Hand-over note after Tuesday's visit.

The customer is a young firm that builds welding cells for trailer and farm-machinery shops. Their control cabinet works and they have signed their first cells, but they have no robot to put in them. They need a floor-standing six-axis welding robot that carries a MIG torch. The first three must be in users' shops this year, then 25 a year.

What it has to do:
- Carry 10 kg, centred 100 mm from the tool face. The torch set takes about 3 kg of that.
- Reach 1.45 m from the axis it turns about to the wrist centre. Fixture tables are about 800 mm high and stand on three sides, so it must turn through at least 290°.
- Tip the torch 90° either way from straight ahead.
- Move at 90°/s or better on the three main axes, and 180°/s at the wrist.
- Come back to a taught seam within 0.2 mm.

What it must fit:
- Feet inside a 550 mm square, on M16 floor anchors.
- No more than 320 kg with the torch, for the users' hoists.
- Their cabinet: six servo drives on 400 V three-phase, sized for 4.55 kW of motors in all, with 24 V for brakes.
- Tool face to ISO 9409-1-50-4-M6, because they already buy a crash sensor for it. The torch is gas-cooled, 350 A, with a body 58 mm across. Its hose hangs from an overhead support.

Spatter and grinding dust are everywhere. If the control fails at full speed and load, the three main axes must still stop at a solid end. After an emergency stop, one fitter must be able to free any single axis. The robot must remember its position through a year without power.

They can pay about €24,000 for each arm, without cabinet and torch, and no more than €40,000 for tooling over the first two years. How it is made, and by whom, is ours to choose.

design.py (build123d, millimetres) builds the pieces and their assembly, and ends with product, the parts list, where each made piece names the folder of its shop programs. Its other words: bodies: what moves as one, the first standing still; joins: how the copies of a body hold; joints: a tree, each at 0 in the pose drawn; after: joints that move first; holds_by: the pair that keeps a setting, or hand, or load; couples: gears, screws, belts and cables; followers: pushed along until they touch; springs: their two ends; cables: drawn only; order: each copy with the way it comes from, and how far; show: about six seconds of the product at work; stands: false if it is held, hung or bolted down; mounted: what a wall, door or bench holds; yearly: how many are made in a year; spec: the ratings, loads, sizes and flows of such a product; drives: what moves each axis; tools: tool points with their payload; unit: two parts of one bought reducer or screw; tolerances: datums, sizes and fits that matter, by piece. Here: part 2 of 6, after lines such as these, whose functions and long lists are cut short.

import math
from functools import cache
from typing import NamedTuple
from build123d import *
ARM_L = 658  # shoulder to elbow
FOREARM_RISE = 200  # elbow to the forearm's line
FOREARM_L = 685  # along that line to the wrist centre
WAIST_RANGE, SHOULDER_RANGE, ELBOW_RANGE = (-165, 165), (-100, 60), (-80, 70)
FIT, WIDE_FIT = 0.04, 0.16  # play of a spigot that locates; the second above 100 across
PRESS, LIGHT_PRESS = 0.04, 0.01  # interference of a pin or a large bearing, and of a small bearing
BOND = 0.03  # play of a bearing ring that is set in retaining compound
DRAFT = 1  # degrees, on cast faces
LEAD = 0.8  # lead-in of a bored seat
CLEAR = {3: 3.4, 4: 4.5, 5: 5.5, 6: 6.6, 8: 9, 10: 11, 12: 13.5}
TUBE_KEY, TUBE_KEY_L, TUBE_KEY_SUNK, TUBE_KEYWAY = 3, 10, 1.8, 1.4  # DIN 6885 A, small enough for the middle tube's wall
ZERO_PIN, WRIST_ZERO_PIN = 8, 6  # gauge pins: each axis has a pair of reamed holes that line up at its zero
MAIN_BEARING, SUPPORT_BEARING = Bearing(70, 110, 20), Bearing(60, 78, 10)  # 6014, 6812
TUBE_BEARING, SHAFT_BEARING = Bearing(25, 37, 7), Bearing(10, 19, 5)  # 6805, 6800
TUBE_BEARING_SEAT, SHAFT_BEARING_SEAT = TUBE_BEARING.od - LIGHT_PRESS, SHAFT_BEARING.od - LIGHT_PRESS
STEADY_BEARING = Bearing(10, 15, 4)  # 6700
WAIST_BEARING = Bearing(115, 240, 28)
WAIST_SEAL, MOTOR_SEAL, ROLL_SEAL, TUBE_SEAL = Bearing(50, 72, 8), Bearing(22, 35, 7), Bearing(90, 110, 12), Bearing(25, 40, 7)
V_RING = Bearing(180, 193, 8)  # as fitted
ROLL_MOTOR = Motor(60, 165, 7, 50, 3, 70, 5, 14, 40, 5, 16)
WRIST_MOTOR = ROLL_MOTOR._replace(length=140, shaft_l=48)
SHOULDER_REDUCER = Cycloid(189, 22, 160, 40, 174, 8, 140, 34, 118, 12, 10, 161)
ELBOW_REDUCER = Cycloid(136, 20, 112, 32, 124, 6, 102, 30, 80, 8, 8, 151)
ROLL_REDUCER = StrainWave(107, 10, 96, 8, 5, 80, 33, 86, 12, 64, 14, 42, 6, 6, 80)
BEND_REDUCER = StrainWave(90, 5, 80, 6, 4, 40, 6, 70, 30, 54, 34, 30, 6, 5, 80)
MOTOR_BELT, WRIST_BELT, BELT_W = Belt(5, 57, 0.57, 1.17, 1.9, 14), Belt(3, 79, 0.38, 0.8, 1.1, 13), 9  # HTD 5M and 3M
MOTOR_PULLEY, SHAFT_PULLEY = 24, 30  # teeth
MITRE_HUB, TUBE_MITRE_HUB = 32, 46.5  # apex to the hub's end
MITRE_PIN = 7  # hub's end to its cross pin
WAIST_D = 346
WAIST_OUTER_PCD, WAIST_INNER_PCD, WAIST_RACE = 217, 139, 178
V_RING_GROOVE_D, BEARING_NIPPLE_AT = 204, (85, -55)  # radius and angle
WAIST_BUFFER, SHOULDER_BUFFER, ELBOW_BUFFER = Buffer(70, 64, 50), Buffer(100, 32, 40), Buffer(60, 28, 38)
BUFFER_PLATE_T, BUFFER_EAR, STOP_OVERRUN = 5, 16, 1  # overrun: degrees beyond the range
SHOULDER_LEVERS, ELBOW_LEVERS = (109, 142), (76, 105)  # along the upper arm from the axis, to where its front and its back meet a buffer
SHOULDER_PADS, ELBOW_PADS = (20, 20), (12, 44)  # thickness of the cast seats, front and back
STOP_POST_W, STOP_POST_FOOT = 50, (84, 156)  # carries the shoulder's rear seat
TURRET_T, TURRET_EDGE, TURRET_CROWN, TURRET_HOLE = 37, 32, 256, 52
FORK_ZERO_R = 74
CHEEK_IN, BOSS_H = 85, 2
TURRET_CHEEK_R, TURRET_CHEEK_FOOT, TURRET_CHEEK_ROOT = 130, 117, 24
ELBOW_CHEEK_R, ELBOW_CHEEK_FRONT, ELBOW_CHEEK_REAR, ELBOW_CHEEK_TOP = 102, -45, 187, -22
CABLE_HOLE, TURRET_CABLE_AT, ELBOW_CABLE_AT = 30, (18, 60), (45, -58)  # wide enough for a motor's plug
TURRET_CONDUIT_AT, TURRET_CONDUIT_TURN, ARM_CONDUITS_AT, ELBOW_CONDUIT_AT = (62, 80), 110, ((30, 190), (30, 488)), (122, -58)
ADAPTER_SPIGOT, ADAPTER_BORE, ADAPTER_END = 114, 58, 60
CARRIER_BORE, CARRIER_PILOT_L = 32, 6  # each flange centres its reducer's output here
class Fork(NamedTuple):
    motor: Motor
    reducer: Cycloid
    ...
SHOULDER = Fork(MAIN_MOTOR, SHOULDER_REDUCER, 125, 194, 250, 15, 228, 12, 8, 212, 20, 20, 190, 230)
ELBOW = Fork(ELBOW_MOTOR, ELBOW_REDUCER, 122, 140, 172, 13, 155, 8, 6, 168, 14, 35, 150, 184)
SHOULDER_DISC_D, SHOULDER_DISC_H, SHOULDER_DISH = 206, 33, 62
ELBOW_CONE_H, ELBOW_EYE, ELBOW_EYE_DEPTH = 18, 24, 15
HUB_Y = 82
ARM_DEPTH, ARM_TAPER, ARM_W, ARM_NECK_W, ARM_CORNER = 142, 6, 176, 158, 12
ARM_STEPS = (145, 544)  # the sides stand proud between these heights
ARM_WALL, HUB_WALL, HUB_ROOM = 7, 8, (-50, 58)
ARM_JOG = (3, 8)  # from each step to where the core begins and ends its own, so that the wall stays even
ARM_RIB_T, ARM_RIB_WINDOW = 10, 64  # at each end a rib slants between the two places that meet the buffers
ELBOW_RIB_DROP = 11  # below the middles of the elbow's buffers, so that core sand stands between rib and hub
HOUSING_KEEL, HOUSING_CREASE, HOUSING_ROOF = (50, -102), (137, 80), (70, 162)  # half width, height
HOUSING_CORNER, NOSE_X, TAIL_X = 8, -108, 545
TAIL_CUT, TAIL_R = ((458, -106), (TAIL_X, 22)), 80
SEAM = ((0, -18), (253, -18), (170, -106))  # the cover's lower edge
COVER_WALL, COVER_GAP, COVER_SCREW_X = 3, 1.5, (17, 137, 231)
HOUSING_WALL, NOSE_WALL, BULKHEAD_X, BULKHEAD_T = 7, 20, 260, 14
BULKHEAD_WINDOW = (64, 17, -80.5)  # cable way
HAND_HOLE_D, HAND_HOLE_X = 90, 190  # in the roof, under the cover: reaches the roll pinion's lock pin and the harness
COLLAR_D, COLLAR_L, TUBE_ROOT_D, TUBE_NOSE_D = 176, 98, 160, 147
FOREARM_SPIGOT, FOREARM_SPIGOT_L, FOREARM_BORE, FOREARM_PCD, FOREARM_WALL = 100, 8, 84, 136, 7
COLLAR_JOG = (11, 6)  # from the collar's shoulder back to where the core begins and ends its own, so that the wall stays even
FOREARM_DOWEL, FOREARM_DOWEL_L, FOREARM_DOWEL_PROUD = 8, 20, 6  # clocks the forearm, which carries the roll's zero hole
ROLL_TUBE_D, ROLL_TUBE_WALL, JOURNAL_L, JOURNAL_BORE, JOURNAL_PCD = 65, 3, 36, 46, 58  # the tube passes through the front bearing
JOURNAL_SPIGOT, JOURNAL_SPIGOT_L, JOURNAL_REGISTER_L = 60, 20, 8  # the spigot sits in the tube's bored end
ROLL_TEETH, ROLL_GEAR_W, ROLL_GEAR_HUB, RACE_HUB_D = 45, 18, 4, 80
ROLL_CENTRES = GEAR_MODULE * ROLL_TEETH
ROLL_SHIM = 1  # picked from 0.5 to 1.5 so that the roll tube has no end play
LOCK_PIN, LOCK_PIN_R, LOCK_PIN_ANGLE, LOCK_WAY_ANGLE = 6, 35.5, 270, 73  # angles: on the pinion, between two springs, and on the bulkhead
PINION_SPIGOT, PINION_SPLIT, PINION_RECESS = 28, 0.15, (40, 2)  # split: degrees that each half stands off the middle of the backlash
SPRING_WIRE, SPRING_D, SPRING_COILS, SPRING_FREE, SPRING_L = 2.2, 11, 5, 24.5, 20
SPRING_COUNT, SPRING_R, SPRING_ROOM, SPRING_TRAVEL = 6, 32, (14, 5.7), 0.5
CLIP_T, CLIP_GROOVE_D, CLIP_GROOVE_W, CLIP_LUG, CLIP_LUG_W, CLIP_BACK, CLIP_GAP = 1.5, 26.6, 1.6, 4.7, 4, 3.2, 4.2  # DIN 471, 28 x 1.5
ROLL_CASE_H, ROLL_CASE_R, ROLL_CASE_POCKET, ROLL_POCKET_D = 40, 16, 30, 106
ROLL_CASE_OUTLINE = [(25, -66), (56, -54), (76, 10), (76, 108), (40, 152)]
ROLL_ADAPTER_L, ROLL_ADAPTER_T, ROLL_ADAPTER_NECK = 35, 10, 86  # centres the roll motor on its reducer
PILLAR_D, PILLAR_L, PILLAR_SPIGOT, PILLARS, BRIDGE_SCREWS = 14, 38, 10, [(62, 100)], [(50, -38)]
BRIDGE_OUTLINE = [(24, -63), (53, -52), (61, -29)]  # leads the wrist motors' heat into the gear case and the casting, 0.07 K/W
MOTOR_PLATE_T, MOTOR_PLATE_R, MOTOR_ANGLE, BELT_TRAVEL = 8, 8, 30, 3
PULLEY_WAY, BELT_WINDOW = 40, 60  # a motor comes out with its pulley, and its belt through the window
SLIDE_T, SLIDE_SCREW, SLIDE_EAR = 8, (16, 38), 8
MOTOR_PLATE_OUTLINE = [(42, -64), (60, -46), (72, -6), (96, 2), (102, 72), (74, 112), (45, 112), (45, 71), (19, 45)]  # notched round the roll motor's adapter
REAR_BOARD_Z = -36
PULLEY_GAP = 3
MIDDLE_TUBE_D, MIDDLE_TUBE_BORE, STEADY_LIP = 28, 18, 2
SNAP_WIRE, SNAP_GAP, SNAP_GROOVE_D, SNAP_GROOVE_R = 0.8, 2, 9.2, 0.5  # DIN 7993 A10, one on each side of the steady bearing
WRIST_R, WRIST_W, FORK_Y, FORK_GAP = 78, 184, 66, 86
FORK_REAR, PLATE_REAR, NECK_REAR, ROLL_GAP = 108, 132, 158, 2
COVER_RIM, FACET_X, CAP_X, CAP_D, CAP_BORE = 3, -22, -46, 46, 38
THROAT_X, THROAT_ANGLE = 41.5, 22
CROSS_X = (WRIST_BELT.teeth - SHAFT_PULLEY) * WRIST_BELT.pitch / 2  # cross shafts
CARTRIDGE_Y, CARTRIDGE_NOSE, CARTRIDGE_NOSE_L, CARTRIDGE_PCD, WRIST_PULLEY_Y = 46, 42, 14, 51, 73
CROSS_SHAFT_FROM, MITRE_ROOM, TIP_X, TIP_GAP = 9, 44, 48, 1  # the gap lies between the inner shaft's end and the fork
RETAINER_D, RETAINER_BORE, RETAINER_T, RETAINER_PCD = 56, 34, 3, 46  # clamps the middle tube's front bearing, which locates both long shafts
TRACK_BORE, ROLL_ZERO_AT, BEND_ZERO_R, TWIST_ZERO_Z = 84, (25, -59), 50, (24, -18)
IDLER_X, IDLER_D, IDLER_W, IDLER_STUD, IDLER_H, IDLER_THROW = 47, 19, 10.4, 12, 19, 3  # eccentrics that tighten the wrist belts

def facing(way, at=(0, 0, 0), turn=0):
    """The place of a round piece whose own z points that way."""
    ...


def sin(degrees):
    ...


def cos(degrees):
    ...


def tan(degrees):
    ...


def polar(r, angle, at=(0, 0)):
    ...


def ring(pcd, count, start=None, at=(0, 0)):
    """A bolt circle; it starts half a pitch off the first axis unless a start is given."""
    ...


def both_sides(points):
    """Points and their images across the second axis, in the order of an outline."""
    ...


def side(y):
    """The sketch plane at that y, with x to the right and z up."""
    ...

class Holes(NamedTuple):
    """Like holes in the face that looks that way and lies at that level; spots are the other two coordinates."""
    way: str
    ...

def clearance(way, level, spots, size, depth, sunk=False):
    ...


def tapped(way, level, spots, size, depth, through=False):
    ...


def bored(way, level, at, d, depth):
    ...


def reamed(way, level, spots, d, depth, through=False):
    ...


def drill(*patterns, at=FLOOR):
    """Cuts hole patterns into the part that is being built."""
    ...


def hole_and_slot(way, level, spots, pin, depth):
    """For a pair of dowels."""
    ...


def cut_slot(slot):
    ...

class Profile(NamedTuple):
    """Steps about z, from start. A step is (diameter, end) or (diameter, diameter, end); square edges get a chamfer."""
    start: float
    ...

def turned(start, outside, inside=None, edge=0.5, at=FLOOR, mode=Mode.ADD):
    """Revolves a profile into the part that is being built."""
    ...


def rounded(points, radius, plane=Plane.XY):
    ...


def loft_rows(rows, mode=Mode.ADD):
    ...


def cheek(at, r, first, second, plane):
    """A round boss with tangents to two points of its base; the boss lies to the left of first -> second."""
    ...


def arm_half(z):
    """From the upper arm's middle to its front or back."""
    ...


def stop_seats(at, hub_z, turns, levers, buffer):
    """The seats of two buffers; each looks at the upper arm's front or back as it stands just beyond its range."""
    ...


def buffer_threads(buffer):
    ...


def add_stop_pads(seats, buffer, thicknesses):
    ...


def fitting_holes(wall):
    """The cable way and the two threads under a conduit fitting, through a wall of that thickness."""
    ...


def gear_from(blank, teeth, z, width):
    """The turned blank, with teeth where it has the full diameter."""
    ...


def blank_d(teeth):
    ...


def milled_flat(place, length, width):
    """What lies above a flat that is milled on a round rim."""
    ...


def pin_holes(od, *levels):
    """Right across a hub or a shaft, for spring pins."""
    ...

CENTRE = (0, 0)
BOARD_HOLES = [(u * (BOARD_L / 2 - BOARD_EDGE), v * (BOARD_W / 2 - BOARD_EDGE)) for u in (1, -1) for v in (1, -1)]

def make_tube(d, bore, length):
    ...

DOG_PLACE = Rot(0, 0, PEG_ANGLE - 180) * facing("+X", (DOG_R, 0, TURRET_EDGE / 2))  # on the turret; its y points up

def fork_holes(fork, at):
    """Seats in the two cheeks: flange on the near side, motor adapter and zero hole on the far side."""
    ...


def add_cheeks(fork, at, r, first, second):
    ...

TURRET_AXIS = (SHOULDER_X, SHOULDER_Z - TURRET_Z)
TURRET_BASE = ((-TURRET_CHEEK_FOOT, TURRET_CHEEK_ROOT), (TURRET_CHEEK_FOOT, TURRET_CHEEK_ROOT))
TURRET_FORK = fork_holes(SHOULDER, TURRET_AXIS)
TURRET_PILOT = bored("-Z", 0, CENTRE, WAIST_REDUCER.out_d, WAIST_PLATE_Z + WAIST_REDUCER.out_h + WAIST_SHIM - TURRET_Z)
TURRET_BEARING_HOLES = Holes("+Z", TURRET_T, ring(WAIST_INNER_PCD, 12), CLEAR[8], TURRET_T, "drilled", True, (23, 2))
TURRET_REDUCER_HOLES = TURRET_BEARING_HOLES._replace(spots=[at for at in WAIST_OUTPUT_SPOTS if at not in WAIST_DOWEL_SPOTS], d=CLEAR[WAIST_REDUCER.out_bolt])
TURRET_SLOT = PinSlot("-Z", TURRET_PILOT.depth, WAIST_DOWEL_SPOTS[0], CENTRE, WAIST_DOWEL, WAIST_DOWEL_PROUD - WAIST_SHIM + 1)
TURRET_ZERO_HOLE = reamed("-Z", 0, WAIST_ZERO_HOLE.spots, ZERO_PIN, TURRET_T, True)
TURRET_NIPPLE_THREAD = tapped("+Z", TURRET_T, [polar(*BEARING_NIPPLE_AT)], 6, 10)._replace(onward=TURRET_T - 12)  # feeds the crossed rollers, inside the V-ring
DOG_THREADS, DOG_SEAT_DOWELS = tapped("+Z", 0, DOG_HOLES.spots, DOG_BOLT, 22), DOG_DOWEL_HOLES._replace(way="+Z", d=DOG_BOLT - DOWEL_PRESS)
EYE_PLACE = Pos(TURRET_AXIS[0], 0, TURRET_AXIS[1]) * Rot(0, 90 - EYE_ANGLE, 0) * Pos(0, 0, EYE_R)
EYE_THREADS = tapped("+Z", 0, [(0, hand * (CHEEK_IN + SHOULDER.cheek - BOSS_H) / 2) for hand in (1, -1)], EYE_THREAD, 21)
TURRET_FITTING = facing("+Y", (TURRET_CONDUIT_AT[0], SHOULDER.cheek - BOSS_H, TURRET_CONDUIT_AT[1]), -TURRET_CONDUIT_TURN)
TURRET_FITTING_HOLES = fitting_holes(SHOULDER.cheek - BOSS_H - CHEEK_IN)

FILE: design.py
TURRET_CABLE_HOLE = Holes("+Y", SHOULDER.cheek, [TURRET_CABLE_AT], CABLE_HOLE, SHOULDER.cheek - CHEEK_IN, through=True)
TURRET_RELIEF = (WAIST_RACE - 10, WAIST_BEARING.od + 8, 2)  # clear of the bearing's outer ring
SHOULDER_SEATS = stop_seats(TURRET_AXIS, 0, (SHOULDER_RANGE[0] - STOP_OVERRUN, SHOULDER_RANGE[1] + STOP_OVERRUN), SHOULDER_LEVERS, SHOULDER_BUFFER)


@cache
def turret_body():
    with BuildPart() as body:
        turned(0, [(WAIST_D, TURRET_EDGE), (WAIST_D, TURRET_CROWN, TURRET_T)], edge=0)
        add_cheeks(SHOULDER, TURRET_AXIS, TURRET_CHEEK_R, *TURRET_BASE)
        roots = [edge for edge in body.edges() if TURRET_EDGE < edge.center().Z < TURRET_T + 1 and abs(edge.center().X) < SHOULDER.cheek]
        fillet([edge for edge in roots if CHEEK_IN - 1 < abs(edge.center().Y) < SHOULDER.cheek - 1], 3)
        head = [(SHOULDER_SEATS[1] * Pos(0, hand * (SHOULDER_BUFFER.depth / 2 - 1), -1)).position for hand in (1, -1)]
        post = [*sorted((p.X, p.Z) for p in head), *[(x, TURRET_CHEEK_ROOT) for x in STOP_POST_FOOT[::-1]]]
        extrude(rounded(post, 0, side(0)), STOP_POST_W / 2, both=True)
        add_stop_pads(SHOULDER_SEATS, SHOULDER_BUFFER, SHOULDER_PADS)
    return body.part


def make_turret():
    with BuildPart() as turret:
        add(turret_body())
        turned(0, [(TURRET_RELIEF[1], TURRET_RELIEF[2])], [(TURRET_RELIEF[0], TURRET_RELIEF[2])], 0, mode=Mode.SUBTRACT)
        turned(0, [(V_RING_GROOVE_D, V_RING.width)], [(V_RING.bore, V_RING.width)], 0, mode=Mode.SUBTRACT)
        turned(0, [(TURRET_HOLE, TURRET_T)], edge=0, mode=Mode.SUBTRACT)
        add([milled_flat(DOG_PLACE, WAIST_D, 2 * TURRET_T), milled_flat(EYE_PLACE, TURRET_CHEEK_R, WAIST_D)], mode=Mode.SUBTRACT)
        drill(*TURRET_FORK, TURRET_PILOT, TURRET_BEARING_HOLES, TURRET_REDUCER_HOLES, TURRET_ZERO_HOLE, TURRET_NIPPLE_THREAD, TURRET_CABLE_HOLE)
        cut_slot(TURRET_SLOT)
        drill(DOG_THREADS, DOG_SEAT_DOWELS, at=DOG_PLACE)
        drill(EYE_THREADS, at=EYE_PLACE)
        drill(*TURRET_FITTING_HOLES, at=TURRET_FITTING)
        for seat in SHOULDER_SEATS:
            drill(buffer_threads(SHOULDER_BUFFER), at=seat)
    return turret.part


def spigot_l(fork):
    """From the near cheek's face in to the reducer's output."""
    return fork.cheek - HUB_Y - fork.reducer.out_h


def rim_holes(fork):
    return clearance("+Z", fork.flange_t, ring(fork.pcd, fork.count), fork.bolt, fork.flange_t, sunk=True)


def nipple_thread(fork, level):
    return tapped("+Z", level, [CENTRE], 6, level + spigot_l(fork) + CARRIER_PILOT_L, True)


SHOULDER_OUTPUT_HOLES = clearance("+Z", SHOULDER_DISC_H, ring(SHOULDER_REDUCER.out_pcd, SHOULDER_REDUCER.out_count), 10, SHOULDER_DISC_H + spigot_l(SHOULDER), sunk=True)
SHOULDER_NIPPLE_THREAD = nipple_thread(SHOULDER, SHOULDER_DISC_H - 5)
SHOULDER_FLANGE_PROFILE = Profile(-spigot_l(SHOULDER) - CARRIER_PILOT_L, [(CARRIER_BORE - FIT, -spigot_l(SHOULDER)), (SHOULDER.bore - WIDE_FIT, 0), (SHOULDER.flange, SHOULDER.flange_t), (SHOULDER_DISC_D, SHOULDER_DISC_H)],
                                  [(0, SHOULDER_NIPPLE_THREAD.level), (SHOULDER_DISH, SHOULDER_DISC_H)], 1)


def make_shoulder_flange():
    with BuildPart() as flange:
        turned(*SHOULDER_FLANGE_PROFILE)
        drill(rim_holes(SHOULDER), SHOULDER_OUTPUT_HOLES, SHOULDER_NIPPLE_THREAD)
    return flange.part


ELBOW_OUTPUT_THREADS = tapped("-Z", -spigot_l(ELBOW), ring(ELBOW_REDUCER.out_pcd, ELBOW_REDUCER.out_count), 8, 15)
ELBOW_NIPPLE_THREAD = nipple_thread(ELBOW, ELBOW_CONE_H - ELBOW_EYE_DEPTH)
ELBOW_FLANGE_PROFILE = Profile(-spigot_l(ELBOW) - CARRIER_PILOT_L, [(CARRIER_BORE - FIT, -spigot_l(ELBOW)), (ELBOW.bore - WIDE_FIT, 0), (ELBOW.flange, ELBOW.flange_t), (ELBOW.bore, 1.5 * ELBOW_EYE, ELBOW_CONE_H)],
                               [(0, ELBOW_NIPPLE_THREAD.level), (ELBOW_EYE, ELBOW_CONE_H)], 1)


def make_elbow_flange():
    with BuildPart() as flange:
        turned(*ELBOW_FLANGE_PROFILE)
        drill(rim_holes(ELBOW), ELBOW_OUTPUT_THREADS, ELBOW_NIPPLE_THREAD)
    return flange.part


def adapter_holes(fork):
    through = fork.adapter_h == fork.adapter_t
    return (clearance("+Z", fork.adapter_t, ring(fork.adapter_pcd, 8), fork.bolt, fork.adapter_t, sunk=True),
            tapped("+Z", fork.adapter_h, ring(fork.motor.pcd, 4), fork.motor.bolt, fork.adapter_h if through else 15, through),
            Holes("+Z", fork.adapter_t, [(0, -FORK_ZERO_R)], ZERO_PIN + 2, fork.adapter_t, through=True))


def adapter_profile(fork):
    y, top = fork.cheek, fork.adapter_h
    inward = [(MAIN_BEARING.bore, HUB_Y - y), (RACE_HUB_D, CHEEK_IN + 1 - y), (ADAPTER_SPIGOT - WIDE_FIT, 0)]
    boss = [(fork.motor.pcd + 22, top)] if top > fork.adapter_t else []
    inside = [(ADAPTER_BORE, top - fork.motor.pilot_l - 1), (fork.motor.pilot, top)]
    return Profile(ADAPTER_END - y, [*inward, (fork.adapter, fork.adapter_t), *boss], inside, LEAD)


def make_adapter(fork):
    """Carries the motor outside the far cheek, and the arm's second bearing inside it."""
    with BuildPart() as adapter:
        turned(*adapter_profile(fork))
        drill(*adapter_holes(fork))
    return adapter.part


def make_shoulder_adapter():
    return make_adapter(SHOULDER)


def make_elbow_adapter():
    return make_adapter(ELBOW)


# ================================================================ upper arm
class Hub(NamedTuple):
    fork: Fork
    z: float


HUBS = (Hub(SHOULDER, 0), Hub(ELBOW, ARM_L))
ARM_ZERO_HOLES = reamed("+Y", HUB_Y, [(0, hub.z + FORK_ZERO_R) for hub in HUBS], ZERO_PIN, 12)
ARM_FITTINGS, ARM_FITTING_HOLES = [facing("+Y", (x, ARM_W / 2, z), 90) for x, z in ARM_CONDUITS_AT], fitting_holes(ARM_WALL + 1)
ARM_RIBS = [Plane((0, 0, (front + back) / 2), z_dir=(front - back, 0, ARM_DEPTH), x_dir=(0, 1, 0)) for front, back in (SHOULDER_LEVERS, [ARM_L - lever - ELBOW_RIB_DROP for lever in ELBOW_LEVERS])]


def hub_holes(hub):
    at, r = (0, hub.z), hub.fork.reducer
    seat = MAIN_BEARING.width + 1
    return (bored("-Y", -HUB_Y, at, r.body + WIDE_FIT, HUB_Y + HUB_ROOM[0]), tapped("-Y", -HUB_Y, ring(r.pcd, 12, at=at), r.bolt, 2.25 * r.bolt + 3),
            bored("+Y", HUB_Y, at, MAIN_BEARING.od - PRESS, seat), bored("+Y", HUB_Y - seat, at, MAIN_BEARING.od - 8, HUB_Y - seat - HUB_ROOM[1]))


def arm_row(z, width, inset=0):
    """The beam's section; front and back lean in from the parting."""
    x = arm_half(z) - inset
    edge = x - width / 2 * tan(DRAFT)
    with BuildSketch(Plane.XY.offset(z)) as row:
        Polygon(*both_sides([(edge, -width / 2), (x, 0), (edge, width / 2)]), align=None)
        fillet([v for v in row.vertices() if abs(v.Y) > 1], ARM_CORNER - inset)
    return row.sketch


@cache
def arm_body():
    low, high = ARM_STEPS
    with BuildPart() as body:
        loft_rows([arm_row(z, w) for z, w in ((0, ARM_NECK_W), (low - 1, ARM_NECK_W), (low, ARM_W), (high, ARM_W), (high + 1, ARM_NECK_W), (ARM_L, ARM_NECK_W))])
        for hub in HUBS:
            d = hub.fork.hub
            rim = d - 2 * HUB_Y * tan(DRAFT)
            turned(-HUB_Y, [(rim, d, 0), (d, rim, HUB_Y)], edge=0, at=facing("+Y", (0, 0, hub.z), 90))
    return body.part


@cache
def arm_room():
    low, high = ARM_STEPS
    mouth, neck, full = -2 * HUB_ROOM[0] - 4, ARM_NECK_W - 2 * ARM_WALL, ARM_W - 2 * ARM_WALL
    with BuildPart() as room:
        loft_rows([arm_row(z, w, ARM_WALL) for z, w in ((0, neck), (low + ARM_JOG[0], neck), (low + ARM_JOG[1], full), (high - ARM_JOG[1], full), (high - ARM_JOG[0], neck), (ARM_L, neck))])
        for hub in HUBS:  # the hubs' end walls stay
            for way in ("+Y", "-Y"):
                turned(mouth / 2, [(hub.fork.hub - HUB_WALL, HUB_Y)], edge=0, at=facing(way, (0, 0, hub.z), 90), mode=Mode.SUBTRACT)
        for hub in HUBS:
            turned(HUB_ROOM[0], [(hub.fork.hub - 2 * HUB_WALL, HUB_ROOM[1])], edge=4, at=facing("+Y", (0, 0, hub.z), 90))
        with BuildSketch(*ARM_RIBS):
            Rectangle(ARM_W, ARM_W)
            Circle(ARM_RIB_WINDOW / 2, mode=Mode.SUBTRACT)
        extrude(amount=ARM_RIB_T / 2, both=True, mode=Mode.SUBTRACT)
    return room.part


def make_upper_arm():
    with BuildPart() as arm:
        add(arm_body())
        add(arm_room(), mode=Mode.SUBTRACT)
        for hub in HUBS:
            drill(*hub_holes(hub))
        drill(ARM_ZERO_HOLES)
        for place in ARM_FITTINGS:
            drill(*ARM_FITTING_HOLES, at=place)
    return arm.part


# ================================================================ elbow housing and rear cover
FLANK_ANGLE = math.degrees(math.atan2(HOUSING_CREASE[0] - HOUSING_KEEL[0], HOUSING_CREASE[1] - HOUSING_KEEL[1]))  # from upright
FLANK_R = HOUSING_KEEL[0] * cos(FLANK_ANGLE) - HOUSING_KEEL[1] * sin(FLANK_ANGLE)  # the flanks touch the round nose
UNDER_COVER = COVER_WALL + COVER_GAP
ELBOW_AT = (0, -FOREARM_RISE)
ELBOW_BASE = ((ELBOW_CHEEK_REAR, ELBOW_CHEEK_TOP), (ELBOW_CHEEK_FRONT, ELBOW_CHEEK_TOP))
HOUSING_FORK = fork_holes(ELBOW, ELBOW_AT)
HOUSING_CABLE_HOLE = Holes("+Y", ELBOW.cheek, [ELBOW_CABLE_AT], CABLE_HOLE, ELBOW.cheek - 48, through=True)
HOUSING_FITTING, HOUSING_FITTING_HOLES = facing("+Y", (ELBOW_CONDUIT_AT[0], ELBOW.cheek - BOSS_H, ELBOW_CONDUIT_AT[1])), fitting_holes(HOUSING_CABLE_HOLE.depth - BOSS_H)
ELBOW_SEATS = stop_seats(ELBOW_AT, ARM_L, (STOP_OVERRUN - ELBOW_RANGE[0], -STOP_OVERRUN - ELBOW_RANGE[1]), [-lever for lever in ELBOW_LEVERS], ELBOW_BUFFER)
FOREARM_SEAT = bored("-X", NOSE_X, CENTRE, FOREARM_SPIGOT, NOSE_WALL)
FOREARM_HOLES = clearance("+X", NOSE_X + NOSE_WALL, ring(FOREARM_PCD, 8), 8, NOSE_WALL)
NOSE_DOWEL_HOLE = reamed("-X", NOSE_X, [(0, FOREARM_PCD / 2)], FOREARM_DOWEL, FOREARM_DOWEL_L - FOREARM_DOWEL_PROUD + 1)
DRIVER_HOLES = Holes("+X", BULKHEAD_X, FOREARM_HOLES.spots, 15, BULKHEAD_T, through=True)  # in line with the forearm's screws
ROLL_AT = (0, ROLL_CENTRES)
LOCK_WAY = DRIVER_HOLES._replace(spots=[polar(LOCK_PIN_R, LOCK_WAY_ANGLE, ROLL_AT)])
HAND_HOLE_Z = HOUSING_ROOF[1] - UNDER_COVER - 2 * HOUSING_WALL
REAR_BEARING_SEAT = bored("+X", BULKHEAD_X, CENTRE, MAIN_BEARING.od - PRESS, MAIN_BEARING.width + ROLL_SHIM)
REAR_BEARING_BORE = bored("+X", BULKHEAD_X - REAR_BEARING_SEAT.depth, CENTRE, MAIN_BEARING.od - 10, 4)
ROLL_CASE_SCREWS, ROLL_CASE_DOWELS = both_sides([(60, 45)]), both_sides([(63, 72)])
ROLL_CASE_THREADS = tapped("+X", BULKHEAD_X, both_sides(PILLARS + BRIDGE_SCREWS) + ROLL_CASE_SCREWS, 6, BULKHEAD_T, True)
BULKHEAD_DOWELS = Holes("+X", BULKHEAD_X, ROLL_CASE_DOWELS, 6, BULKHEAD_T, "reamed", True)
COVER_SEATS = [Rot(-hand * FLANK_ANGLE, 0, 0) * facing("+Y" if hand > 0 else "-Y", (x, hand * FLANK_R, FLANK_R * tan(FLANK_ANGLE))) for hand in (1, -1) for x in COVER_SCREW_X]


def housing_edges(x, inset):
    """One half of the six-sided section, from the keel up; keel and roof lean away from the parting."""
    keel, roof = HOUSING_KEEL, HOUSING_ROOF
    half = [(0, keel[1] - keel[0] * tan(DRAFT)), keel, polar(FLANK_R, -FLANK_ANGLE), HOUSING_CREASE, roof, (0, roof[1] + roof[0] * tan(DRAFT))]
    corners, moved = [Vector(p) for p in both_sides(half)], []
    for a, b, c in zip(corners[-1:] + corners, corners[:len(half)], corners[1:]):
        n, m = [Vector(-e.Y, e.X).normalized() for e in (b - a, c - b)]
        moved.append(b + (n + m) * (inset / (1 + n.dot(m))))
    edges, last, r = [], moved[0], max(HOUSING_CORNER - inset, 4)
    for a, b, c in zip(moved, moved[1:], moved[2:]):
        u, v = (b - a).normalized(), (c - b).normalized()
        turn = u.get_angle(v)
        edges.append(Edge.make_line(last, b - u * r * tan(turn / 2)))
        last = b + v * r * tan(turn / 2)
        if turn > 1:
            edges.append(Edge.make_tangent_arc(edges[-1] @ 1, u, last))
    return [Plane.YZ.offset(x) * e for e in edges + [Edge.make_line(last, moved[-1])]]


def whole(edges):
    return Wire(edges + [e.mirror(Plane.XZ) for e in edges[::-1]])


def housing_row(x, inset=0):
    return whole(housing_edges(x, inset))


def nose_row(x, inset=0):
    """The same keel and flanks under a round top, on which the creases run out."""
    angles = (-FLANK_ANGLE, 16, 24, 62, 69, 90)
    arcs = [Edge.make_three_point_arc(*[polar(FLANK_R - inset, t) for t in (a, (a + b) / 2, b)]) for a, b in zip(angles, angles[1:])]
    return whole(housing_edges(x, inset)[:3] + [Plane.YZ.offset(x) * e for e in arcs])


def housing_length(start, end, inset=0):
    return Solid.extrude(Face(housing_row(start, inset)), (end - start, 0, 0))


def across(points, radius=0):
    """A side outline, right through the housing."""
    return Solid.extrude(rounded(points, radius, side(ARM_W)).face(), (0, -2 * ARM_W, 0))


@cache
def housing_body():
    keel = HOUSING_KEEL[1]
    with BuildPart() as saddle:  # stands flush with the cover
        add(housing_length(0, BULKHEAD_X))
        add(across([*SEAM, (0, SEAM[-1][1])]), mode=Mode.INTERSECT)
    with BuildPart() as bridge:  # joins the cheeks to the flanks
        extrude(cheek(ELBOW_AT, ELBOW_CHEEK_R, *ELBOW_BASE, side(0)), CHEEK_IN, both=True)
        split(bisect_by=Plane.XY.offset(keel + 2))
    with BuildPart() as body:
        loft_rows([nose_row(NOSE_X), housing_row(0)])
        add(housing_length(0, BULKHEAD_X, UNDER_COVER))
        add(saddle.part)
        add(bridge.part)
        add_cheeks(ELBOW, ELBOW_AT, ELBOW_CHEEK_R, *ELBOW_BASE)
        add_stop_pads(ELBOW_SEATS, ELBOW_BUFFER, ELBOW_PADS)
    return body.part


@cache
def housing_room(nose_wall=NOSE_WALL):
    inset, back = UNDER_COVER + HOUSING_WALL, BULKHEAD_X - BULKHEAD_T
    with BuildPart() as room:
        loft_rows([nose_row(NOSE_X + nose_wall, inset), housing_row(0, inset)])
        add(housing_length(0, back, inset))
        turned(REAR_BEARING_BORE.level - REAR_BEARING_BORE.depth, [(MAIN_BEARING.od + 10, back)], edge=0, at=facing("+X"), mode=Mode.SUBTRACT)
    return room.part


def bulkhead_window():
    with BuildSketch(Plane.YZ.offset(BULKHEAD_X)) as window:
        with Locations((0, BULKHEAD_WINDOW[2])):
            SlotOverall(*BULKHEAD_WINDOW[:2])
    return window.sketch


NOSE_STOCK, BACK_FACE_D = 3, FOREARM_PCD + 17  # the screws' heads bear on a face cut from behind


def make_elbow_housing():
    with BuildPart() as housing:
        add(housing_body())
        add(housing_room(NOSE_WALL + NOSE_STOCK), mode=Mode.SUBTRACT)
        turned(FOREARM_HOLES.level, [(BACK_FACE_D, FOREARM_HOLES.level + NOSE_STOCK + 1)], edge=0, at=facing("+X"), mode=Mode.SUBTRACT)
        extrude(bulkhead_window(), BULKHEAD_T, dir=(-1, 0, 0), mode=Mode.SUBTRACT)
        turned(HAND_HOLE_Z, [(HAND_HOLE_D, HOUSING_ROOF[1])], edge=0, at=Pos(HAND_HOLE_X, 0), mode=Mode.SUBTRACT)
        drill(*HOUSING_FORK, HOUSING_CABLE_HOLE, FOREARM_SEAT, FOREARM_HOLES, NOSE_DOWEL_HOLE, DRIVER_HOLES, LOCK_WAY, REAR_BEARING_SEAT, REAR_BEARING_BORE, ROLL_CASE_THREADS, BULKHEAD_DOWELS)
        drill(*HOUSING_FITTING_HOLES, at=HOUSING_FITTING)
        for seat in ELBOW_SEATS:
            drill(buffer_threads(ELBOW_BUFFER), at=seat)
        with Locations(*COVER_SEATS):
            Hole(5 / 2, UNDER_COVER + HOUSING_WALL + 2)
    return housing.part


def make_rear_cover():
    def skin(inset):
        (x0, z0), (x1, z1) = TAIL_CUT
        slant = inset * math.hypot(x1 - x0, z1 - z0) / (z1 - z0)
        corner = z1 + (slant - inset) * (z1 - z0) / (x1 - x0)
        floor, heel = z0 + inset, x0 - slant + inset * (x1 - x0) / (z1 - z0)
        with BuildPart() as solid:
            add(housing_length(1 - inset, TAIL_X + 1, inset))
            add(across([(-TAIL_X, floor), (heel, floor), (x1 - inset, corner), (x1 - inset, TAIL_X), (-TAIL_X, TAIL_X)], TAIL_R - inset), mode=Mode.INTERSECT)
        return solid.part

    with BuildPart() as cover:
        add(skin(0))
        add(skin(COVER_WALL), mode=Mode.SUBTRACT)
        add(across([(SEAM[0][0], SEAM[0][1] + 1), (SEAM[1][0] + 2.4, SEAM[1][1] + 1), (SEAM[2][0] + 1.4, SEAM[2][1]), (0, SEAM[2][1])]), mode=Mode.SUBTRACT)
        for seat in COVER_SEATS:  # pads that bear on the housing
            turned(-UNDER_COVER, [(18, -1)], edge=0, at=seat)
        with Locations(*COVER_SEATS):
            Hole(CLEAR[5] / 2, UNDER_COVER + 1)
    return cover.part


# ================================================================ forearm and the three shafts in it
FOREARM_TUBE_L = FOREARM_L + NOSE_X - NECK_REAR - ROLL_GAP
FRONT_BEARING_X = NECK_REAR + ROLL_GAP + ROLL_SEAL.width + 3  # from the wrist centre
FOREARM_THREADS = tapped("-Z", 0, ring(FOREARM_PCD, 8), 8, 18)
FOREARM_DOWEL_HOLE = reamed("-Z", 0, [(0, -FOREARM_PCD / 2)], FOREARM_DOWEL, FOREARM_DOWEL_PROUD + 2)
FOREARM_ZERO_HOLE = reamed("+Z", FOREARM_TUBE_L, [(ROLL_ZERO_AT[0], -ROLL_ZERO_AT[1])], WRIST_ZERO_PIN, 10)
FOREARM_CHAMBER = [(FOREARM_BORE, COLLAR_D - 2 * FOREARM_WALL, 38), (COLLAR_D - 2 * FOREARM_WALL, COLLAR_L - COLLAR_JOG[0]), (COLLAR_D - 2 * FOREARM_WALL, TUBE_ROOT_D - 2 * FOREARM_WALL - 2, COLLAR_L - COLLAR_JOG[1]),
                   (TUBE_ROOT_D - 2 * FOREARM_WALL - 2, TUBE_NOSE_D - 2 * FOREARM_WALL + 2, FOREARM_TUBE_L - 60), (TUBE_NOSE_D - 2 * FOREARM_WALL + 2, MAIN_BEARING.od - 10, FOREARM_TUBE_L - 43)]
FOREARM_END_WALL, FOREARM_SHOULDER = 18, FOREARM_L + NOSE_X - FRONT_BEARING_X - MAIN_BEARING.width
FOREARM_PROFILE = Profile(-FOREARM_SPIGOT_L, [(FOREARM_SPIGOT - FIT, 0), (COLLAR_D, COLLAR_L), (TUBE_ROOT_D, TUBE_NOSE_D, FOREARM_TUBE_L)],
                          [(FOREARM_BORE, FOREARM_END_WALL), *FOREARM_CHAMBER, (MAIN_BEARING.od - 10, FOREARM_SHOULDER), (MAIN_BEARING.od - PRESS, FOREARM_TUBE_L)], LEAD)


def make_forearm():
    with BuildPart() as forearm:
        turned(*FOREARM_PROFILE)
        drill(FOREARM_THREADS, FOREARM_DOWEL_HOLE, FOREARM_ZERO_HOLE)
    return forearm.part


ROLL_TUBE_L = BULKHEAD_X + FOREARM_L - FRONT_BEARING_X - 2 * JOURNAL_L

JOURNAL_THREADS = tapped("-Z", 0, ring(JOURNAL_PCD, 8), 5, 16)
JOURNAL_END, ROLL_TUBE_SEAT_L = JOURNAL_L + JOURNAL_SPIGOT_L, JOURNAL_SPIGOT_L + 2
JOURNAL_PROFILE = Profile(0, [(MAIN_BEARING.bore, JOURNAL_L), (JOURNAL_SPIGOT - FIT, JOURNAL_END)], [(JOURNAL_BORE, JOURNAL_REGISTER_L), (JOURNAL_BORE + 2, JOURNAL_END)], LEAD)
ROLL_TUBE_PROFILE = Profile(0, [(ROLL_TUBE_D, ROLL_TUBE_L)], [(JOURNAL_SPIGOT, ROLL_TUBE_SEAT_L), (ROLL_TUBE_D - 2 * ROLL_TUBE_WALL, ROLL_TUBE_L - ROLL_TUBE_SEAT_L), (JOURNAL_SPIGOT, ROLL_TUBE_L)])


def make_roll_tube():
    with BuildPart() as tube:
        turned(*ROLL_TUBE_PROFILE)
    return tube.part


@cache
def make_roll_journal():
    """Its bearing seat, end face and register are ground after welding, in line with the other journal's."""
    with BuildPart() as journal:
        turned(*JOURNAL_PROFILE)
        drill(JOURNAL_THREADS)
    return journal.part


ROLL_GEAR_H = ROLL_GEAR_HUB + ROLL_GEAR_W
ROLL_GEAR_HOLES = clearance("+Z", ROLL_GEAR_H, JOURNAL_THREADS.spots, 5, ROLL_GEAR_H, sunk=True)
HALF_PINION = ROLL_GEAR_W / 2
ROLL_PINION_H, PINION_SPIGOT_END = ROLL_GEAR_HUB + HALF_PINION, ROLL_GEAR_H + 2
ROLL_PINION_HOLES = clearance("+Z", ROLL_PINION_H, ring(ROLL_REDUCER.out_pcd, ROLL_REDUCER.out_count), 6, ROLL_PINION_H, sunk=True)
CLIP_Z = ROLL_GEAR_H - PINION_RECESS[1] + 0.1
ROLL_PILOT = 20
ROLL_GEAR_BLANK = Profile(-4, [(JOURNAL_BORE - FIT, 0), (RACE_HUB_D, ROLL_GEAR_HUB), (blank_d(ROLL_TEETH), ROLL_GEAR_H)],
                          [(TUBE_BEARING.od - 4, ROLL_GEAR_H - TUBE_BEARING.width), (TUBE_BEARING_SEAT, ROLL_GEAR_H)], 0.3)
ROLL_PINION_BLANK = Profile(0, [(ROLL_REDUCER.out_d, ROLL_GEAR_HUB), (blank_d(ROLL_TEETH), ROLL_PINION_H), (PINION_SPIGOT - FIT, PINION_SPIGOT_END)], [(ROLL_PILOT, PINION_SPIGOT_END)], 0.3)
PINION_RING_BLANK = Profile(0, [(blank_d(ROLL_TEETH), HALF_PINION)], [(PINION_SPIGOT, HALF_PINION - PINION_RECESS[1]), (PINION_RECESS[0], HALF_PINION)], 0.3)


def make_roll_gear():
    with BuildPart() as gear:
        gear_from(ROLL_GEAR_BLANK, ROLL_TEETH, ROLL_GEAR_HUB, ROLL_GEAR_W)
        drill(ROLL_GEAR_HOLES)
    return gear.part


def spring_pockets(z, hand, turn=0):
    """Half of each spring lies in the pinion and half in its ring; each bears on one end, and leaves room at the other."""
    with BuildSketch(Plane.XY.offset(z)) as pockets:
        with PolarLocations(SPRING_R, SPRING_COUNT, turn):
            with Locations((0, hand * SPRING_TRAVEL / 2)):
                RectangleRounded(SPRING_ROOM[0], SPRING_L + SPRING_TRAVEL, 1.6)
    return pockets.sketch


PINION_POCKETS, RING_POCKETS = (ROLL_PINION_H, -1), (0, 1, 2 * PINION_SPLIT)
PINION_LOCK_HOLE = reamed("+Z", ROLL_PINION_H, [polar(LOCK_PIN_R, LOCK_PIN_ANGLE)], LOCK_PIN, HALF_PINION, True)
RING_LOCK_HOLE = PINION_LOCK_HOLE._replace(way="-Z", level=0)  # the two are in line when the teeth are


def make_roll_pinion():
    with BuildPart() as pinion:
        gear_from(ROLL_PINION_BLANK, ROLL_TEETH, ROLL_GEAR_HUB, HALF_PINION)
        turned(CLIP_Z, [(PINION_SPIGOT + 1, CLIP_Z + CLIP_GROOVE_W)], [(CLIP_GROOVE_D, CLIP_Z + CLIP_GROOVE_W)], 0, mode=Mode.SUBTRACT)
        extrude(spring_pockets(*PINION_POCKETS), -SPRING_ROOM[1], mode=Mode.SUBTRACT)
        drill(ROLL_PINION_HOLES, PINION_LOCK_HOLE)
    return pinion.part


def make_pinion_ring():
    with BuildPart() as half:
        gear_from(PINION_RING_BLANK, ROLL_TEETH, 0, HALF_PINION)
        extrude(spring_pockets(*RING_POCKETS), SPRING_ROOM[1], mode=Mode.SUBTRACT)
        drill(RING_LOCK_HOLE)
    return half.part


def make_pinion_spring():
    return make_tube(SPRING_D, SPRING_D - 2 * SPRING_WIRE, SPRING_L)


ROLL_CASE_FLOOR = ROLL_CASE_H - ROLL_CASE_POCKET
ROLL_REDUCER_SEAT = bored("+Z", ROLL_CASE_H, ROLL_AT, ROLL_REDUCER.nose, ROLL_CASE_FLOOR)
ROLL_REDUCER_THREADS = tapped("+Z", ROLL_CASE_H, ring(ROLL_REDUCER.pcd, ROLL_REDUCER.count, at=ROLL_AT), 5, ROLL_CASE_FLOOR, True)
TUBE_SEAL_SEAT = bored("+Z", ROLL_CASE_H, CENTRE, TUBE_SEAL.od, TUBE_SEAL.width)
TUBE_SEAL_BORE = bored("+Z", ROLL_CASE_H - TUBE_SEAL.width, CENTRE, TUBE_SEAL.bore + 5, ROLL_CASE_FLOOR - TUBE_SEAL.width)
ROLL_CASE_HOLES = clearance("+Z", ROLL_CASE_H, ROLL_CASE_SCREWS, 6, ROLL_CASE_H, sunk=True)
ROLL_CASE_PILLAR_HOLES = clearance("+Z", ROLL_CASE_H, both_sides(PILLARS), 6, ROLL_CASE_H)._replace(sink=(PILLAR_SPIGOT, 4))
ROLL_CASE_BRIDGE_HOLES = clearance("+Z", ROLL_CASE_H, both_sides(BRIDGE_SCREWS), 6, ROLL_CASE_H)
ROLL_CASE_DOWEL_HOLE, ROLL_CASE_SLOT = hole_and_slot("-Z", 0, ROLL_CASE_DOWELS, 6, 12)
ROLL_CASE_FLANK = max(x for x, _ in ROLL_CASE_OUTLINE)  # the grease ports are open to the sides once the rear cover is off
ROLL_NIPPLE_THREAD = tapped("-X", -ROLL_CASE_FLANK, [(24, ROLL_CASE_POCKET / 2)], 6, 10)._replace(onward=20)
ROLL_OUTLET_THREAD = tapped("+X", ROLL_CASE_FLANK, [(86, ROLL_CASE_POCKET / 2)], 8, 12)._replace(onward=10)


def make_roll_gear_case():
    with BuildPart() as case:
        extrude(rounded(both_sides(ROLL_CASE_OUTLINE), ROLL_CASE_R), ROLL_CASE_H)
        with BuildSketch():
            with Locations(CENTRE, ROLL_AT):
                Circle(ROLL_POCKET_D / 2)
        extrude(amount=ROLL_CASE_POCKET, mode=Mode.SUBTRACT)
        drill(ROLL_REDUCER_SEAT, ROLL_REDUCER_THREADS, TUBE_SEAL_SEAT, TUBE_SEAL_BORE, ROLL_CASE_HOLES, ROLL_CASE_PILLAR_HOLES, ROLL_CASE_BRIDGE_HOLES, ROLL_CASE_DOWEL_HOLE, ROLL_NIPPLE_THREAD, ROLL_OUTLET_THREAD)
        cut_slot(ROLL_CASE_SLOT)
    return case.part


ROLL_ADAPTER_HOLES = clearance("+Z", ROLL_ADAPTER_T, ring(ROLL_REDUCER.pcd, ROLL_REDUCER.count), ROLL_REDUCER.bolt, ROLL_ADAPTER_T)
ROLL_ADAPTER_ROOM = ROLL_REDUCER.back - ROLL_REDUCER.flange + 1
ROLL_MOTOR_THREADS = tapped("+Z", ROLL_ADAPTER_L, ring(ROLL_MOTOR.pcd, 4), ROLL_MOTOR.bolt, ROLL_ADAPTER_L - ROLL_ADAPTER_ROOM, True)
ROLL_ADAPTER_PROFILE = Profile(0, [(ROLL_REDUCER.od, ROLL_ADAPTER_T), (ROLL_ADAPTER_NECK, ROLL_ADAPTER_L)], [(ROLL_REDUCER.body, ROLL_ADAPTER_ROOM), (ROLL_MOTOR.pilot, ROLL_ADAPTER_L)])


def make_roll_adapter():
    """Its seats for the reducer's pilot and the motor's are bored in one chucking, so that the motor's shaft lies within 0.03 of the wave generator's axis."""
    with BuildPart() as adapter:
        turned(*ROLL_ADAPTER_PROFILE)
        drill(ROLL_ADAPTER_HOLES, ROLL_MOTOR_THREADS)
    return adapter.part


PILLAR_PROFILE = Profile(-3, [(PILLAR_SPIGOT - 0.1, 0), (PILLAR_D, PILLAR_L), (PILLAR_SPIGOT - 0.1, PILLAR_L + 3)], [(CLEAR[6], PILLAR_L + 3)], 0.3)


def make_pillar():
    with BuildPart() as pillar:
        turned(*PILLAR_PROFILE)
    return pillar.part


BRIDGE_HOLES = clearance("+Z", PILLAR_L, both_sides(BRIDGE_SCREWS), 6, PILLAR_L)


def bridge_outline():
    return rounded(both_sides(BRIDGE_OUTLINE), 3)


def make_heat_bridge():
    with BuildPart() as bridge:
        extrude(bridge_outline(), PILLAR_L)
        drill(BRIDGE_HOLES)
    return bridge.part


def pitch_r(belt, teeth):
    return belt.pitch * teeth / (2 * math.pi)


def belt_centres(belt, first, second):
    free = belt.pitch * (belt.teeth - (first + second) / 2)
    return (free + math.sqrt(free ** 2 - 8 * (pitch_r(belt, first) - pitch_r(belt, second)) ** 2)) / 4


MOTOR_CENTRES = belt_centres(MOTOR_BELT, SHAFT_PULLEY, MOTOR_PULLEY)
BEND_MOTOR_AT, TWIST_MOTOR_AT = polar(MOTOR_CENTRES, MOTOR_ANGLE), polar(MOTOR_CENTRES, 180 - MOTOR_ANGLE)
MOTOR_PLATE_HOLES = clearance("-Z", 0, both_sides(PILLARS), 6, MOTOR_PLATE_T)._replace(sink=(PILLAR_SPIGOT, 3.5))
REAR_BOARD_THREADS = tapped("+Z", MOTOR_PLATE_T, [(u, v + REAR_BOARD_Z) for u, v in BOARD_HOLES], 3, MOTOR_PLATE_T, True)
MOTOR_PLATE_BRIDGE_HOLES = clearance("-Z", 0, BRIDGE_HOLES.spots, 6, MOTOR_PLATE_T)
SLIDE_SPOTS = [SLIDE_SCREW, (-SLIDE_SCREW[0], -SLIDE_SCREW[1])]
SLIDE_THREADS = tapped("+Z", MOTOR_PLATE_T, both_sides([(BEND_MOTOR_AT[0] + u, BEND_MOTOR_AT[1] + v) for u, v in SLIDE_SPOTS]), 5, MOTOR_PLATE_T, True)
SLIDE_SEAT = bored("+Z", SLIDE_T, CENTRE, WRIST_MOTOR.pilot, SLIDE_T)
SLIDE_MOTOR_THREADS = tapped("+Z", SLIDE_T, ring(WRIST_MOTOR.pcd, 4), 5, SLIDE_T, True)


def pulley_ways():
    with BuildSketch() as ways:
        for at, angle in ((BEND_MOTOR_AT, MOTOR_ANGLE), (TWIST_MOTOR_AT, -MOTOR_ANGLE)):
            with Locations(at):
                SlotCenterToCenter(2 * BELT_TRAVEL, PULLEY_WAY, rotation=angle)
    return ways.sketch


def make_motor_plate():
    with BuildPart() as plate:
        extrude(rounded(both_sides(MOTOR_PLATE_OUTLINE), MOTOR_PLATE_R), MOTOR_PLATE_T)
        with BuildSketch():
            Circle(BELT_WINDOW / 2)
            add(pulley_ways())
        extrude(amount=MOTOR_PLATE_T, mode=Mode.SUBTRACT)
        drill(MOTOR_PLATE_HOLES, MOTOR_PLATE_BRIDGE_HOLES, SLIDE_THREADS, REAR_BOARD_THREADS)
    return plate.part


def slide_outline():
    half, ear = WRIST_MOTOR.side / 2, SLIDE_SCREW[1] + SLIDE_EAR
    corners = [(half, -half), (half, ear), (0, ear)]
    return rounded([*corners, *[(-u, -v) for u, v in corners]], 4)


def slide_slots():
    with BuildSketch() as slots:
        with Locations(*SLIDE_SPOTS):
            SlotCenterToCenter(2 * BELT_TRAVEL, CLEAR[5], rotation=MOTOR_ANGLE)
    return slots.sketch


def make_motor_slide():
    """Carries a wrist motor, and slides to tighten its belt; the second one is turned over."""
    with BuildPart() as slide:
        extrude(slide_outline(), SLIDE_T)
        extrude(slide_slots(), SLIDE_T, mode=Mode.SUBTRACT)
        drill(SLIDE_SEAT, SLIDE_SEAT._replace(way="-Z", level=0), SLIDE_MOTOR_THREADS)
    return slide.part


# Both shafts are measured back from the apex of the mitre gears in the wrist.
APEX_X = CROSS_X - FOREARM_L
TUBE_PULLEY_X = BULKHEAD_X + ROLL_CASE_H + PULLEY_GAP
SHAFT_PULLEY_X = TUBE_PULLEY_X + MOTOR_BELT.pulley_w + PULLEY_GAP
MIDDLE_TUBE_END = TUBE_PULLEY_X + MOTOR_BELT.pulley_w - APEX_X
MIDDLE_TUBE_SHOULDERS = (TUBE_MITRE_HUB + TUBE_BEARING.width, BULKHEAD_X + ROLL_GEAR_H - TUBE_BEARING.width - APEX_X)
MIDDLE_TUBE_PINS = pin_holes(TUBE_BEARING.bore, TUBE_MITRE_HUB - MITRE_PIN)  # a short pin in each wall leaves the bore free
TUBE_KEY_SEAT = facing("+X", (TUBE_BEARING.bore / 2 - TUBE_KEY_SUNK, 0, MIDDLE_TUBE_END - MOTOR_BELT.pulley_w / 2), 90)
INNER_SHAFT_FROM, INNER_SHAFT_END = TIP_X - CROSS_X, SHAFT_PULLEY_X + MOTOR_BELT.pulley_w - APEX_X
TUBE_SHOULDERS_INSIDE = (MITRE_HUB + SHAFT_BEARING.width, MIDDLE_TUBE_END - SHAFT_BEARING.width)
INNER_SHAFT_PINS = pin_holes(SHAFT_BEARING.bore, MITRE_HUB - MITRE_PIN, INNER_SHAFT_END - MOTOR_BELT.pulley_w / 2)
MIDDLE_TUBE_PROFILE = Profile(MITRE_HUB, [(TUBE_BEARING.bore, MIDDLE_TUBE_SHOULDERS[0]), (MIDDLE_TUBE_D, MIDDLE_TUBE_SHOULDERS[1]), (TUBE_BEARING.bore, MIDDLE_TUBE_END)],
                              [(SHAFT_BEARING_SEAT, TUBE_SHOULDERS_INSIDE[0]), (MIDDLE_TUBE_BORE, TUBE_SHOULDERS_INSIDE[1]), (SHAFT_BEARING_SEAT, MIDDLE_TUBE_END)], 0.3)
INNER_SHAFT_PROFILE = Profile(INNER_SHAFT_FROM, [(SHAFT_BEARING.bore, INNER_SHAFT_END)], edge=0.4)
STEADY_Z = sum(TUBE_SHOULDERS_INSIDE) / 2  # a bearing half way lifts the inner shaft's whirl speed to 5250 rpm, 1.8 times its top speed
SNAP_LEVELS = (STEADY_Z - SNAP_WIRE / 2, STEADY_Z + STEADY_BEARING.width + SNAP_WIRE / 2)


def tube_keyway():
    with BuildSketch(Plane(TUBE_KEY_SEAT)) as way:
        SlotOverall(TUBE_KEY_L, TUBE_KEY)
    return way.sketch


def make_middle_tube():
    with BuildPart() as tube:
        turned(*MIDDLE_TUBE_PROFILE)
        extrude(tube_keyway(), TUBE_KEY, mode=Mode.SUBTRACT)
        drill(MIDDLE_TUBE_PINS)
    return tube.part


def make_inner_shaft():
    with BuildPart() as shaft:
        turned(*INNER_SHAFT_PROFILE)
        with Locations(*[(0, 0, z) for z in SNAP_LEVELS]):
            Torus(SNAP_GROOVE_D / 2 + SNAP_GROOVE_R, SNAP_GROOVE_R, mode=Mode.SUBTRACT)
        drill(INNER_SHAFT_PINS)
    return shaft.part


# ================================================================ wrist
WRIST_CHAMFER = WRIST_W / 2 - FORK_Y - COVER_RIM
WRIST_SECTION = both_sides([(WRIST_W / 2 - WRIST_CHAMFER, -WRIST_R), (WRIST_W / 2, WRIST_CHAMFER - WRIST_R), (WRIST_W / 2, WRIST_R - WRIST_CHAMFER), (WRIST_W / 2 - WRIST_CHAMFER, WRIST_R)])
WRIST_SCREWS, WRIST_DOWELS = both_sides([(54, -64), (54, 64)]), [(0, 66), (0, -66)]
PLATE_T, NECK_T = PLATE_REAR - FORK_REAR, NECK_REAR - PLATE_REAR
NECK_HUB = FRONT_BEARING_X - PLATE_REAR
NECK_WELL, NECK_WELL_D = NECK_T + 2, JOURNAL_PCD + 16
NECK_HOLES = clearance("+Z", NECK_T, WRIST_SCREWS, 8, NECK_T, sunk=True)
NECK_JOURNAL_HOLES = clearance("-Z", NECK_WELL, JOURNAL_THREADS.spots, 5, NECK_HUB - NECK_WELL)
NECK_DOWEL_HOLES = Holes("-Z", 0, WRIST_DOWELS, 6, 10, "reamed")
WRIST_POCKET, NECK_FLOOR, PLATE_FLOOR = (WRIST_W - 20, 96, 16), 9, 6  # lightens plate and neck
NECK_ZERO_HOLE = reamed("-Z", 0, [ROLL_ZERO_AT], WRIST_ZERO_PIN, NECK_T, True)  # the pin comes through the fork and the plate
TRACK_L = NECK_HUB - NECK_T - 2
TRACK_PROFILE = Profile(0, [(ROLL_SEAL.bore, TRACK_L)], [(TRACK_BORE, TRACK_L)], LEAD)
NECK_PROFILE = Profile(NECK_T, [(TRACK_BORE - 0.1, NECK_T + TRACK_L), (RACE_HUB_D, NECK_HUB), (JOURNAL_BORE - FIT, NECK_HUB + 4)], edge=LEAD)
NECK_BORE = MIDDLE_TUBE_D + 8


def wrist_section():
    return rounded(WRIST_SECTION, 3)


def neck_pocket():
    with BuildSketch() as pocket:
        RectangleRounded(*WRIST_POCKET)
    return pocket.sketch


def make_wrist_neck():
    with BuildPart() as neck:
        extrude(wrist_section(), NECK_T)
        turned(*NECK_PROFILE._replace(start=NECK_T - 2))
        extrude(neck_pocket(), NECK_T - NECK_FLOOR, mode=Mode.SUBTRACT)
        turned(0, [(NECK_WELL_D, NECK_WELL), (NECK_BORE, NECK_HUB + 4)], edge=0, mode=Mode.SUBTRACT)
        drill(NECK_HOLES, NECK_JOURNAL_HOLES, NECK_DOWEL_HOLES, NECK_ZERO_HOLE)
    return neck.part


def make_seal_track():
    """A hardened and ground ring on the neck, for the roll seal's lip."""
    with BuildPart() as track:
        turned(*TRACK_PROFILE)
    return track.part


PLATE_MITRE_BORE = bored("-Z", 0, CENTRE, RETAINER_D + 1, CROSS_X + TUBE_MITRE_HUB - FORK_REAR)
RETAINER_THREADS = tapped("-Z", PLATE_MITRE_BORE.depth, ring(RETAINER_PCD, 4), 3, 8)
RETAINER_HOLES = clearance("-Z", 0, RETAINER_THREADS.spots, 3, RETAINER_T)
PLATE_BEARING_SEAT = bored("-Z", PLATE_MITRE_BORE.depth, CENTRE, TUBE_BEARING_SEAT, TUBE_BEARING.width)
PLATE_BORE = bored("-Z", PLATE_BEARING_SEAT.level + TUBE_BEARING.width, CENTRE, TUBE_BEARING.od - 4, PLATE_T - PLATE_BEARING_SEAT.level - TUBE_BEARING.width)
PLATE_HOLES = clearance("-Z", 0, WRIST_SCREWS, 8, PLATE_T)
PLATE_DOWEL_HOLES = Holes("-Z", 0, WRIST_DOWELS, 6, PLATE_T, "reamed", True)
PLATE_ZERO_HOLE = Holes("-Z", 0, [ROLL_ZERO_AT], WRIST_ZERO_PIN + 1, PLATE_T, through=True)
PLATE_POCKET_X = 32


def plate_pockets():
    width = WRIST_POCKET[0] / 2 - PLATE_POCKET_X
    with BuildSketch(Plane.XY.offset(PLATE_T)) as pockets:
        with GridLocations(2 * PLATE_POCKET_X + width, 0, 2, 1):
            RectangleRounded(width, *WRIST_POCKET[1:])
    return pockets.sketch


def make_wrist_plate():
    with BuildPart() as plate:
        extrude(wrist_section(), PLATE_T)
        extrude(plate_pockets(), PLATE_FLOOR - PLATE_T, mode=Mode.SUBTRACT)
        drill(PLATE_MITRE_BORE, PLATE_BEARING_SEAT, PLATE_BORE, RETAINER_THREADS, PLATE_HOLES, PLATE_DOWEL_HOLES, PLATE_ZERO_HOLE)
    return plate.part


def retainer_blank():
    with BuildSketch() as blank:
        Circle(RETAINER_D / 2)
        Circle(RETAINER_BORE / 2, mode=Mode.SUBTRACT)
        with Locations(*RETAINER_HOLES.spots):
            Circle(RETAINER_HOLES.d / 2, mode=Mode.SUBTRACT)
    return blank.sketch


def make_bearing_retainer():
    """Holds the bearing's outer ring on its shoulder; the inner ring lies between the tube's shoulder and the pinned gear."""
    with BuildPart() as retainer:
        extrude(retainer_blank(), RETAINER_T)
    return retainer.part


CROSS_AT, CHEEK_T = (CROSS_X, 0), FORK_Y - FORK_GAP / 2
COVER_SCREWS = [(x, z) for x in (32, 92) for z in (48, -48)]
IDLER_Z = pitch_r(WRIST_BELT, SHAFT_PULLEY) + WRIST_BELT.back + IDLER_D / 2 - IDLER_THROW
FORK_SIDES = [(bored(way, hand * FORK_Y, CROSS_AT, SUPPORT_BEARING.bore + 0.4, FORK_Y - CARTRIDGE_Y),
               bored(way, hand * CARTRIDGE_Y, CROSS_AT, CARTRIDGE_NOSE, CARTRIDGE_Y),
               tapped(way, hand * CARTRIDGE_Y, ring(CARTRIDGE_PCD, 6, 0, CROSS_AT), 3, 10),
               tapped(way, hand * FORK_Y, COVER_SCREWS, 4, 11),
               tapped(way, hand * FORK_Y, [(IDLER_X, -hand * IDLER_Z)], 4, 8)) for way, hand in (("+Y", 1), ("-Y", -1))]
BEND_REDUCER_SEAT = bored("+Y", FORK_Y, CENTRE, BEND_REDUCER.nose, CHEEK_T)
BEND_REDUCER_THREADS = tapped("+Y", FORK_Y, ring(BEND_REDUCER.pcd, BEND_REDUCER.count), 4, 13)
SUPPORT_SEAT = bored("-Y", -FORK_Y, CENTRE, SUPPORT_BEARING.od + BOND, SUPPORT_BEARING.width)  # a second press fit would take up all of this thin bearing's play
SUPPORT_BORE = bored("-Y", SUPPORT_BEARING.width - FORK_Y, CENTRE, SUPPORT_BEARING.od - 6, CHEEK_T - SUPPORT_BEARING.width)
MITRE_BORE = bored("+X", FORK_REAR, CENTRE, MITRE_ROOM - 2, FORK_REAR - CROSS_X - 8)
TIP_SEAT = Holes("+X", CROSS_X, [CENTRE], SHAFT_BEARING.od + BOND, CROSS_X - TIP_X + TIP_GAP, "bored")  # the fork slides on over this bearing, whose outer ring finds its own place
FORK_THREADS = tapped("+X", FORK_REAR, WRIST_SCREWS, 8, 17)
FORK_DOWEL_HOLES = Holes("+X", FORK_REAR, WRIST_DOWELS, 6, 10, "reamed")
FORK_ZERO_WAY = Holes("+X", FORK_REAR, [ROLL_ZERO_AT], WRIST_ZERO_PIN + 1, FORK_REAR - THROAT_X - 20, through=True)
